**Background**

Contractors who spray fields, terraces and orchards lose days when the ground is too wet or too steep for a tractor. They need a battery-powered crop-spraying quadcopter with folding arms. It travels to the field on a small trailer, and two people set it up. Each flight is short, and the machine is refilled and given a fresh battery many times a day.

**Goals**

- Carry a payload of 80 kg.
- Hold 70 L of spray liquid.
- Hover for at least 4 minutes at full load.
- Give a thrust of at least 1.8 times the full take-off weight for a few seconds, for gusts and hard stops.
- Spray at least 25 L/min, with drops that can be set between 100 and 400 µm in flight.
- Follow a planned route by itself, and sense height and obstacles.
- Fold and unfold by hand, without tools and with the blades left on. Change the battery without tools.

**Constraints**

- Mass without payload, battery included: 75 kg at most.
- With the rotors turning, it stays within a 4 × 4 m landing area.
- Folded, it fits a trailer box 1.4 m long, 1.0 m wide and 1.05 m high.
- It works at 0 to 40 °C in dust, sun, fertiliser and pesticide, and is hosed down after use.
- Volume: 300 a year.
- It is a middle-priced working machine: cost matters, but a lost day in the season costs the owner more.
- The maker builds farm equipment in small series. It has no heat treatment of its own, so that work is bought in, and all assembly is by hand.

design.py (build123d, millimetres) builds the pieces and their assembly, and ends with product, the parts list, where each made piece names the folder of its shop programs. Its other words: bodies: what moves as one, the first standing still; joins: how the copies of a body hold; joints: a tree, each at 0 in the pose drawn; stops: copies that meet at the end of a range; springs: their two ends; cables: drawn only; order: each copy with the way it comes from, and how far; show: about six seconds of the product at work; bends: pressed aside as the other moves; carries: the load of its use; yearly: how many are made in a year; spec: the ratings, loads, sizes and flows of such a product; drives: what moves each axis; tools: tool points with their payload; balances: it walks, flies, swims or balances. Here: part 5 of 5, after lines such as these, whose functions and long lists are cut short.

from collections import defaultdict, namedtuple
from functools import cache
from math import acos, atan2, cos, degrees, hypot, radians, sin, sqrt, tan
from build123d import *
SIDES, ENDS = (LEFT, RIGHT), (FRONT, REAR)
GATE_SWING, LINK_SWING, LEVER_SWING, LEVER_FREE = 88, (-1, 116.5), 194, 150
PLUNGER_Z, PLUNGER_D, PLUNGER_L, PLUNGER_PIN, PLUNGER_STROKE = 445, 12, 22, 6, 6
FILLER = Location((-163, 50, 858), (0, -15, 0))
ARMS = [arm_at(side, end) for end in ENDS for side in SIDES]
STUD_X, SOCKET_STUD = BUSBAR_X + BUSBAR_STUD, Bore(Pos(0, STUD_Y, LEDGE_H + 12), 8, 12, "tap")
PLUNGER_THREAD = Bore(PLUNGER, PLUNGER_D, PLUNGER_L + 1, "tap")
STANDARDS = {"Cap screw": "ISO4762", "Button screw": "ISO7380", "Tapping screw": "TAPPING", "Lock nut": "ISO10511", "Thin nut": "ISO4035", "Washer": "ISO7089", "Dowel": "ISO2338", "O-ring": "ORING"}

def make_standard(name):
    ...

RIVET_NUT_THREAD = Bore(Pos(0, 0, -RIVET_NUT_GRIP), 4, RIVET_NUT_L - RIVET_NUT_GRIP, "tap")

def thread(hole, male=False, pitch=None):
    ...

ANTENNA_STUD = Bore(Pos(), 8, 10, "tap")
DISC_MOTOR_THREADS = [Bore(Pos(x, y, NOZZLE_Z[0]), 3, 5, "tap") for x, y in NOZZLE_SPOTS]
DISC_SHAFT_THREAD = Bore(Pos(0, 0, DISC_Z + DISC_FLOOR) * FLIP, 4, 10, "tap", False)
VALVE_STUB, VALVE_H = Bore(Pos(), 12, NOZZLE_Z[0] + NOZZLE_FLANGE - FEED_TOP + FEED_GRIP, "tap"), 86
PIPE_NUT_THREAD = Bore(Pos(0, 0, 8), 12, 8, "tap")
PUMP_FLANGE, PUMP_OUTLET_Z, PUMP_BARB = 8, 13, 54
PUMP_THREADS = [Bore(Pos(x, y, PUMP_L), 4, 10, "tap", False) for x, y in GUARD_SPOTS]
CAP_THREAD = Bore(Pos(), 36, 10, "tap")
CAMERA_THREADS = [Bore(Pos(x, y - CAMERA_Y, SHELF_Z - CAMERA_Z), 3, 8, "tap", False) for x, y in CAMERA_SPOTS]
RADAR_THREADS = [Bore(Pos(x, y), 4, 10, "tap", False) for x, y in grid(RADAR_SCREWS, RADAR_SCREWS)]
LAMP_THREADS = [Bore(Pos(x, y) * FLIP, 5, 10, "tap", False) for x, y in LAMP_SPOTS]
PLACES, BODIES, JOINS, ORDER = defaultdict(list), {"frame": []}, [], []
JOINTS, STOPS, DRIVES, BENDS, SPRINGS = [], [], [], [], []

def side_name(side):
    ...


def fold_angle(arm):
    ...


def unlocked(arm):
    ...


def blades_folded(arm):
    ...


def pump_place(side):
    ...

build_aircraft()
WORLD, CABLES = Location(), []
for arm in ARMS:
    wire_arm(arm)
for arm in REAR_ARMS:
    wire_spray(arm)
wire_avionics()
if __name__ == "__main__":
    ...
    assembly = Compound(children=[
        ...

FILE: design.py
        *[p * make_standard("Cap screw M6x20") for p in PLACES["Cap screw M6x20"]],  # Cap screw M6x20
        *[p * make_standard("Dowel 5x18") for p in PLACES["Dowel 5x18"]],  # Dowel 5x18
        *[p * make_standard("Dowel 6x8") for p in PLACES["Dowel 6x8"]],  # Dowel 6x8
        *[p * make_standard("Dowel 6x24") for p in PLACES["Dowel 6x24"]],  # Dowel 6x24
        *[p * make_standard("Dowel 6x30") for p in PLACES["Dowel 6x30"]],  # Dowel 6x30
        *[p * make_standard("Lock nut M4") for p in PLACES["Lock nut M4"]],  # Lock nut M4
        *[p * make_standard("O-ring 30x2") for p in PLACES["O-ring 30x2"]],  # O-ring 30x2
        *[p * make_standard("O-ring 36x2") for p in PLACES["O-ring 36x2"]],  # O-ring 36x2
        *[p * make_standard("Tapping screw 2.9x6.5") for p in PLACES["Tapping screw 2.9x6.5"]],  # Tapping screw 2.9x6.5
        *[p * make_standard("Tapping screw 3.5x13") for p in PLACES["Tapping screw 3.5x13"]],  # Tapping screw 3.5x13
        *[p * make_standard("Tapping screw 4.2x13") for p in PLACES["Tapping screw 4.2x13"]],  # Tapping screw 4.2x13
        *[p * make_standard("Tapping screw 4.2x19") for p in PLACES["Tapping screw 4.2x19"]],  # Tapping screw 4.2x19
        *[p * make_standard("Tapping screw 4.8x19") for p in PLACES["Tapping screw 4.8x19"]],  # Tapping screw 4.8x19
        *[p * make_standard("Thin nut M8") for p in PLACES["Thin nut M8"]],  # Thin nut M8
        *[p * make_standard("Thin nut M12x1") for p in PLACES["Thin nut M12x1"]],  # Thin nut M12x1
        *[p * make_standard("Washer M4") for p in PLACES["Washer M4"]],  # Washer M4
    ])


def made(material, finish, *names, **words):
    return {name: {"folder": name.lower().replace(" ", "_"), "material": material, "finish": finish, **words} for name in names}


def bought(what, material, finish, grams, threads=()):
    return {"bought": what, "material": material, "finish": finish, "grams": grams} | ({"threads": list(threads)} if threads else {})


BLACK, GRAPHITE, GREY, ORANGE = "#1d1d1f plastic", "#2c2d30 plastic", "#66686b plastic", "#f47a2e plastic"
ANODISED, MOTOR_GREY = "#1d1d1f anodised", "#6a6c70 anodised"
PUMP, DISC_MOTOR = "magnetic-drive impeller pump with brushless motor and driver, 67.5 V 150 W, 14 L/min at 2 bar", "sealed brushless disc motor with driver, 67.5 V 300 W, 20000 rpm"
POWER_SOCKET = "two-pole blade socket with floating contacts and M8 studs, 80 V 400 A, 900 A for 10 s"
INDEX_PLUNGER = "spring index plunger M12 x 1.5 with rest position, pin 6, stroke 6, 9 to 25 N"
MOTOR, LAMP_UNIT = "frameless outrunner motor kit 140 x 34, 36N42P, 46 rpm/V, 67.5 V 4650 W, 12 kW for 10 s", "LED flood lamp 67.5 V 75 W"

PIECES = {
    **made("aluminium 6061-T6", ANODISED, "Cross beam", "Side beam left", "Side beam right", "Skid", "Front bar", "Rear bar", "Radar sleeve", "Lamp saddle", "Lamp strap", "Hoop", "Gate", "Lever",
           "Controller saddle", "Motor mount", "Stator carrier", "Stalk"),
    **made("aluminium 6061-T6", MOTOR_GREY, "Rotor bell"),
    **made("aluminium 7075-T6", MOTOR_GREY, "Blade hub", "Hub cap"),
    **made("aluminium 6061-T6", "aluminium", "Outer spacer", "Spring seat"),
    **made("aluminium A356", "#1d1d1f paint", "Node front left", "Node front right", "Node rear left", "Node rear right", "Leg socket", "Arm sleeve"),  # the foundry hardens them to T6
    **made("aluminium A380", "#77797c paint", "Controller housing"),
    **made("aluminium 5052-H32", "aluminium", "Controller lid", "Nose shelf", "Tail shelf"),
    **made("aluminium 5052-H32", ANODISED, "Pump guard"),
    **made("alloy steel 42CrMo4", "nickel", "Hinge pin", "Blade pin"),
    **made("stainless steel 303", "stainless steel", "Rotor shaft", "Inner spacer", "End washer"),
    **made("stainless steel 304", "blackened steel", "Link", "Feed pipe"),
    **made("copper", "copper", "Busbar"),
    **made("FR4", "green plastic", "Controller board", "Hub board"),
    **made("PA6-GF30", BLACK, "Arm clip", "Battery guide", "Radar bracket", "Front tee A", "Front tee B", "Rear tee A", "Rear tee B", "Stalk socket", "Nozzle body", "Controller strap"),
    **made("PA6-GF30", GRAPHITE, "Pod half A", "Pod half B"),
    **made("PA6-GF30", GREY, "Cooling cover"),
    **made("PA6", BLACK, "Lever catch", flexible=True),
    **made("ASA", ORANGE, "Nose cover", "Tail cover"),
    **made("ASA", GREY, "Nose tray", "Tail tray"),
    **made("PC", BLACK, "Grille"),
    **made("PA6-GF30 V0", BLACK, "Hub case", "Busbar cover"),
    **made("HDPE", "#d9dadb plastic", "Tank", "Tank foot", "Tank boss"),
    **made("HDPE", BLACK, "Outlet tee", "Neck collar"),
    **made("PP", BLACK, "Spray disc", "Disc shroud", "Lid latch", "Strainer"),
    **made("PP-GF30", BLACK, "Filler lid"),
    **made("rubber EPDM", "black rubber", "Band", "Foot pad", "Gate liner"),
    **made("foam", "black rubber", "Lid gasket", flexible=True),  # closed-cell EPDM sponge
    **{f"Arm tube {side_name(side)}": bought(f"woven carbon tube 50 x 44 with an isolating glass ply at both ends, cut and drilled to order, {side_name(side)} hand", "carbon fibre", "#19191b plastic", 630)
       for side in SIDES},
    "Blade CCW": bought("carbon folding propeller blade 62 in, anticlockwise", "carbon fibre", "#232325 plastic", 340),
    "Blade CW": bought("carbon folding propeller blade 62 in, clockwise", "carbon fibre", "#232325 plastic", 340),
    "Hinge bush": bought("flanged plain bush 12 x 14 x 15, PTFE-lined bronze", "bronze", "bronze", 6),
    "Pin washer": bought("wide washer ISO 7093 6.4 x 18 x 1.6", "stainless steel", "stainless steel", 3),
    "Shim": bought("PTFE friction washer 14.2 x 36 x 1", "PTFE", "white plastic", 2),
    "Blade bush": bought("plain bush 14 x 16 x 10, PTFE-lined bronze", "bronze", "bronze", 4),
    "Blade washer": bought("wide washer ISO 7093 8.4 x 24 x 2", "stainless steel", "stainless steel", 6),
    "Wave spring": bought("wave spring for a 42 mm bearing, 41.5 x 35, free 4, 120 N at 3", "stainless spring steel 301", "stainless steel", 1.5) | {"flexible": True},
    "Bearing outer ring": {"bought": "BEARING 6004"},
    "Bearing inner ring": {"bought": "BEARING 6004"},
    "Stator": bought(MOTOR, "steel", "copper", 1750),
    "Magnet ring": bought(MOTOR, "steel", "steel", 760),
    "Thermal pad": bought("thermal gap pad 70 x 44 x 1.5", "silicone", "grey rubber", 14),
    "Under pad": bought("thermal gap pad 24 x 46 x 3", "silicone", "grey rubber", 10),
    "Whip antenna": bought("2.4 GHz whip antenna on a clip for 50 mm tube", "PA6", BLACK, 35),
    "Arm light": bought("LED navigation light 12 V 2 W", "PC", GRAPHITE, 30),
    "Disc motor": bought(DISC_MOTOR, "aluminium", BLACK, 260, map(thread, DISC_MOTOR_THREADS)),
    "Disc motor shaft": bought(DISC_MOTOR, "stainless steel", "stainless steel", 70, [thread(DISC_SHAFT_THREAD)]),
    "Valve": bought("solenoid valve 12 V 4 W, normally shut, 6 mm bore, 12 mm hose union and 8 mm compression outlet", "PP", BLACK, 110, [thread(VALVE_STUB, True, 1)]),

    "Pipe nut": bought("compression nut M12 x 1 with ring, for 8 mm tube", "stainless steel", "blackened steel", 7, [thread(PIPE_NUT_THREAD, pitch=1)]),
    "Lamp": bought(LAMP_UNIT, "aluminium", BLACK, 300, map(thread, LAMP_THREADS)),
    "Lamp lens": bought(LAMP_UNIT, "PC", "#e6e7e8 plastic", 18),
    "Radar": bought("rotating obstacle and height radar 24 V 12 W", "PC", GRAPHITE, 650, map(thread, RADAR_THREADS)),
    "Camera": bought("night-vision camera 4 MP 12 V 3 W", "aluminium", BLACK, 90, map(thread, CAMERA_THREADS)),
    "Flight controller": bought("flight controller IP67 with two supply inputs, two CAN buses and PWM outputs, 12 V 5 W", "aluminium", GRAPHITE, 220),
    "RTK receiver": bought("dual-antenna RTK receiver 5 V 2 W", "aluminium", GRAPHITE, 70),
    "Radio": bought("control and video radio 2.4 GHz 12 V 6 W", "aluminium", GRAPHITE, 90),
    "Junction box": bought("payload CAN hub with load cell amplifier, 67.5 V 25 A", "aluminium", GRAPHITE, 160),
    "Rivet nut": bought("blind rivet nut M4 x 10.5, knurled, small head", "stainless steel", "stainless steel", 1.2, [thread(RIVET_NUT_THREAD)]),
    "Latch spring": bought("torsion spring 0.6 x 5.6, 12 turns, its legs 60 degrees further apart when free", "stainless spring steel 301", "stainless steel", 0.5) | {"flexible": True},
    "Vent": bought("umbrella check valve 22 mm", "silicone", "black rubber", 1),
    "Plunger": bought(INDEX_PLUNGER, "stainless steel", "blackened steel", 18, [thread(PLUNGER_THREAD._replace(at=Pos(), depth=PLUNGER_L), True)]),
    "Plunger pin": bought(INDEX_PLUNGER, "stainless steel", BLACK, 17),
    "Feed fuse": bought("sealed in-line fuse holder with a fuse of 40 A 80 V", "PA6", BLACK, 25),
    "Battery socket": bought(POWER_SOCKET, "PA6-GF30", BLACK, 100),
    "Socket contact": bought(POWER_SOCKET, "copper", "copper", 80, [thread(SOCKET_STUD, True)]),
    "Grommet": bought("push-in cable grommet for a 30 mm hole", "rubber EPDM", "black rubber", 2),
    "Small grommet": bought("push-in cable grommet for a 20 mm hole", "rubber EPDM", "black rubber", 1),
    "Arm grommet": bought("push-in cable grommet for a 24 mm hole, 11 long", "rubber EPDM", "black rubber", 2),
    "Sleeve grommet": bought("push-in cable grommet for a 44 mm hole", "rubber EPDM", "black rubber", 3),
    "Arm plug": bought("sealed keyed plug and socket, two 7 mm poles of 150 A and four signal pins", "PA6", BLACK, 30),
    "Phase plug": bought("sealed keyed plug and socket, three 7 mm poles of 150 A", "PA6", BLACK, 32),
    "Leg grommet": bought("push-in cable grommet for an 8 mm hole", "rubber EPDM", "black rubber", 0.3),
    "Cable lug": bought("insulated ring lug 10 mm2 M5", "copper", "tin", 8),
    "Status light": bought("LED status ring 12 V 2 W", "PC", "white plastic", 20),
    "RTK antenna": bought("helical GNSS antenna with M8 stud", "ASA", BLACK, 35, [thread(ANTENNA_STUD, True)]),
    "Load cell": bought("load cell 100 kg with a flat swivel head", "aluminium", BLACK, 110),
    "Tank staple": bought("fork clip of spring wire 2.5 x 16 x 46", "stainless spring steel 301", "stainless steel", 4) | {"flexible": True},
    "Flow meter": bought("two-channel flow meter 12 V 1 W", "PP", BLACK, 190),
    "Level sensor": bought("capacitive level sensor 12 V 0.1 W", "ABS", BLACK, 15),
    "Pump": bought(PUMP, "PPS-GF40", BLACK, 520, map(thread, PUMP_THREADS)),
    "Impeller": bought(PUMP, "PPS-GF40", BLACK, 60),
    "Filter cap": bought("filter cap M36 x 1.5 with 50-mesh screen", "PP", BLACK, 45, [thread(CAP_THREAD, True)]),
    "Battery": bought("18S lithium battery 67.5 V 30 Ah, 360 A and 900 A for 10 s, with protection, thermistors, fuse, switch and precharge", "aluminium", "#737578 plastic", 14600),
    **{name: {"bought": f"{STANDARDS[kind]} {size}"} | ({} if kind == "O-ring" else {"finish": "stainless steel"}) for name in PLACES for kind, size in [name.rsplit(" ", 1) if " " in name else (name, "")] if kind in STANDARDS},
}


def spin(turns):
    """Rotors, pumps and discs, after so many turns of the rotors."""
    return {drive["joint"]: 360 * turns * (1 if drive["joint"].endswith("rotor") else 3) for drive in DRIVES}


def every(move, arms=ARMS):
    return {joint: angle for arm in arms for joint, angle in move(arm).items()}


product = {
    "name": "Crop-spraying quadcopter, 80 kg payload",
    "yearly": 300,
    "pieces": PIECES,
    "bodies": BODIES,
    "joins": JOINS,  # every screw in a metal thread is set with medium threadlocker
    "joints": JOINTS,
    "stops": STOPS,
    "bends": BENDS,
    "springs": SPRINGS,
    "drives": DRIVES,
    "tools": [{"on": "Tank-1", "at": [0, 0, 600], "payload_kg": 80}],
    "carries": [{"on": ["Tank-1"], "newtons": 785}],
    "balances": True,
    # Main rail: 67.5 V 360 A, and 900 A for 10 s, from the battery (own fuse, switch and cut-off) through the socket to the covered busbars.
    # Hub board, behind a 40 A fuse in its lead, each rail with a fuse of its own: payload 67.5 V 25 A (908 W), lamps 67.5 V 4 A, and five converters of 1 A.
    # Each rotor: its controller board, fed by two 7 mm leads from the busbars (79 A hovering at 148 kg, 210 A for seconds); three 7 mm phase leads (107 A and 222 A);
    #   a 4 mm lead from the hub board with the motors' own CAN bus, and PWM as a stand-by. Plugs part the leads in the arm's root and in the pod.
    # Front lights: 12 V from their arm's controller board. Flood lamps: the hub board's switch, by a lead inside each front leg.
    # Pumps and discs (drivers built in), valves (through the disc's driver), load cells, flow meter and level sensor: the junction box, on the payload rail and the second CAN bus.
    # Flight controller: two 12 V rails, 0.42 A from either; the second also feeds the status light. Radar: 24 V 0.5 A. Radio and camera: 12 V 0.75 A. RTK receiver: 5 V 0.4 A.
    #   Each has its plug on the hub board. Antennas: 3 mm coaxial leads.
    # The stop is the remote control's, through the flight controller; the battery's button cuts all rails. There are no brakes.
    "cables": CABLES,  # those that cross a hinge are cut 70 mm longer than drawn, for the fold
    "order": ORDER,
    "show": [
        {"move": spin(4), "seconds": 3, "steady": True},
        {"move": every(blades_folded) | {f"{arm.name} lever": LEVER_FREE for arm in ARMS}, "seconds": 0.8},
        {"move": {f"{arm.name} links": LINK_SWING[1] for arm in ARMS}, "seconds": 0.3},
        {"move": every(unlocked), "seconds": 0.3},
        *[{"move": {f"{arm.name} arm": fold_angle(arm) for arm in ARMS if arm.end == end}, "seconds": 1.2} for end in ENDS],
    ],
    "spec": {"grams": 68400, "volts": 67.5, "watts": 22500,
             "flows": [{"of": "water", "bar": 0.1, "in": list((FILLER * Pos(0, 0, -60)).position), "out": list((pump_place(side) * Pos(PUMP_BARB - 2, 0, PUMP_OUTLET_Z)).position), "bore": 3} for side in SIDES]},
}
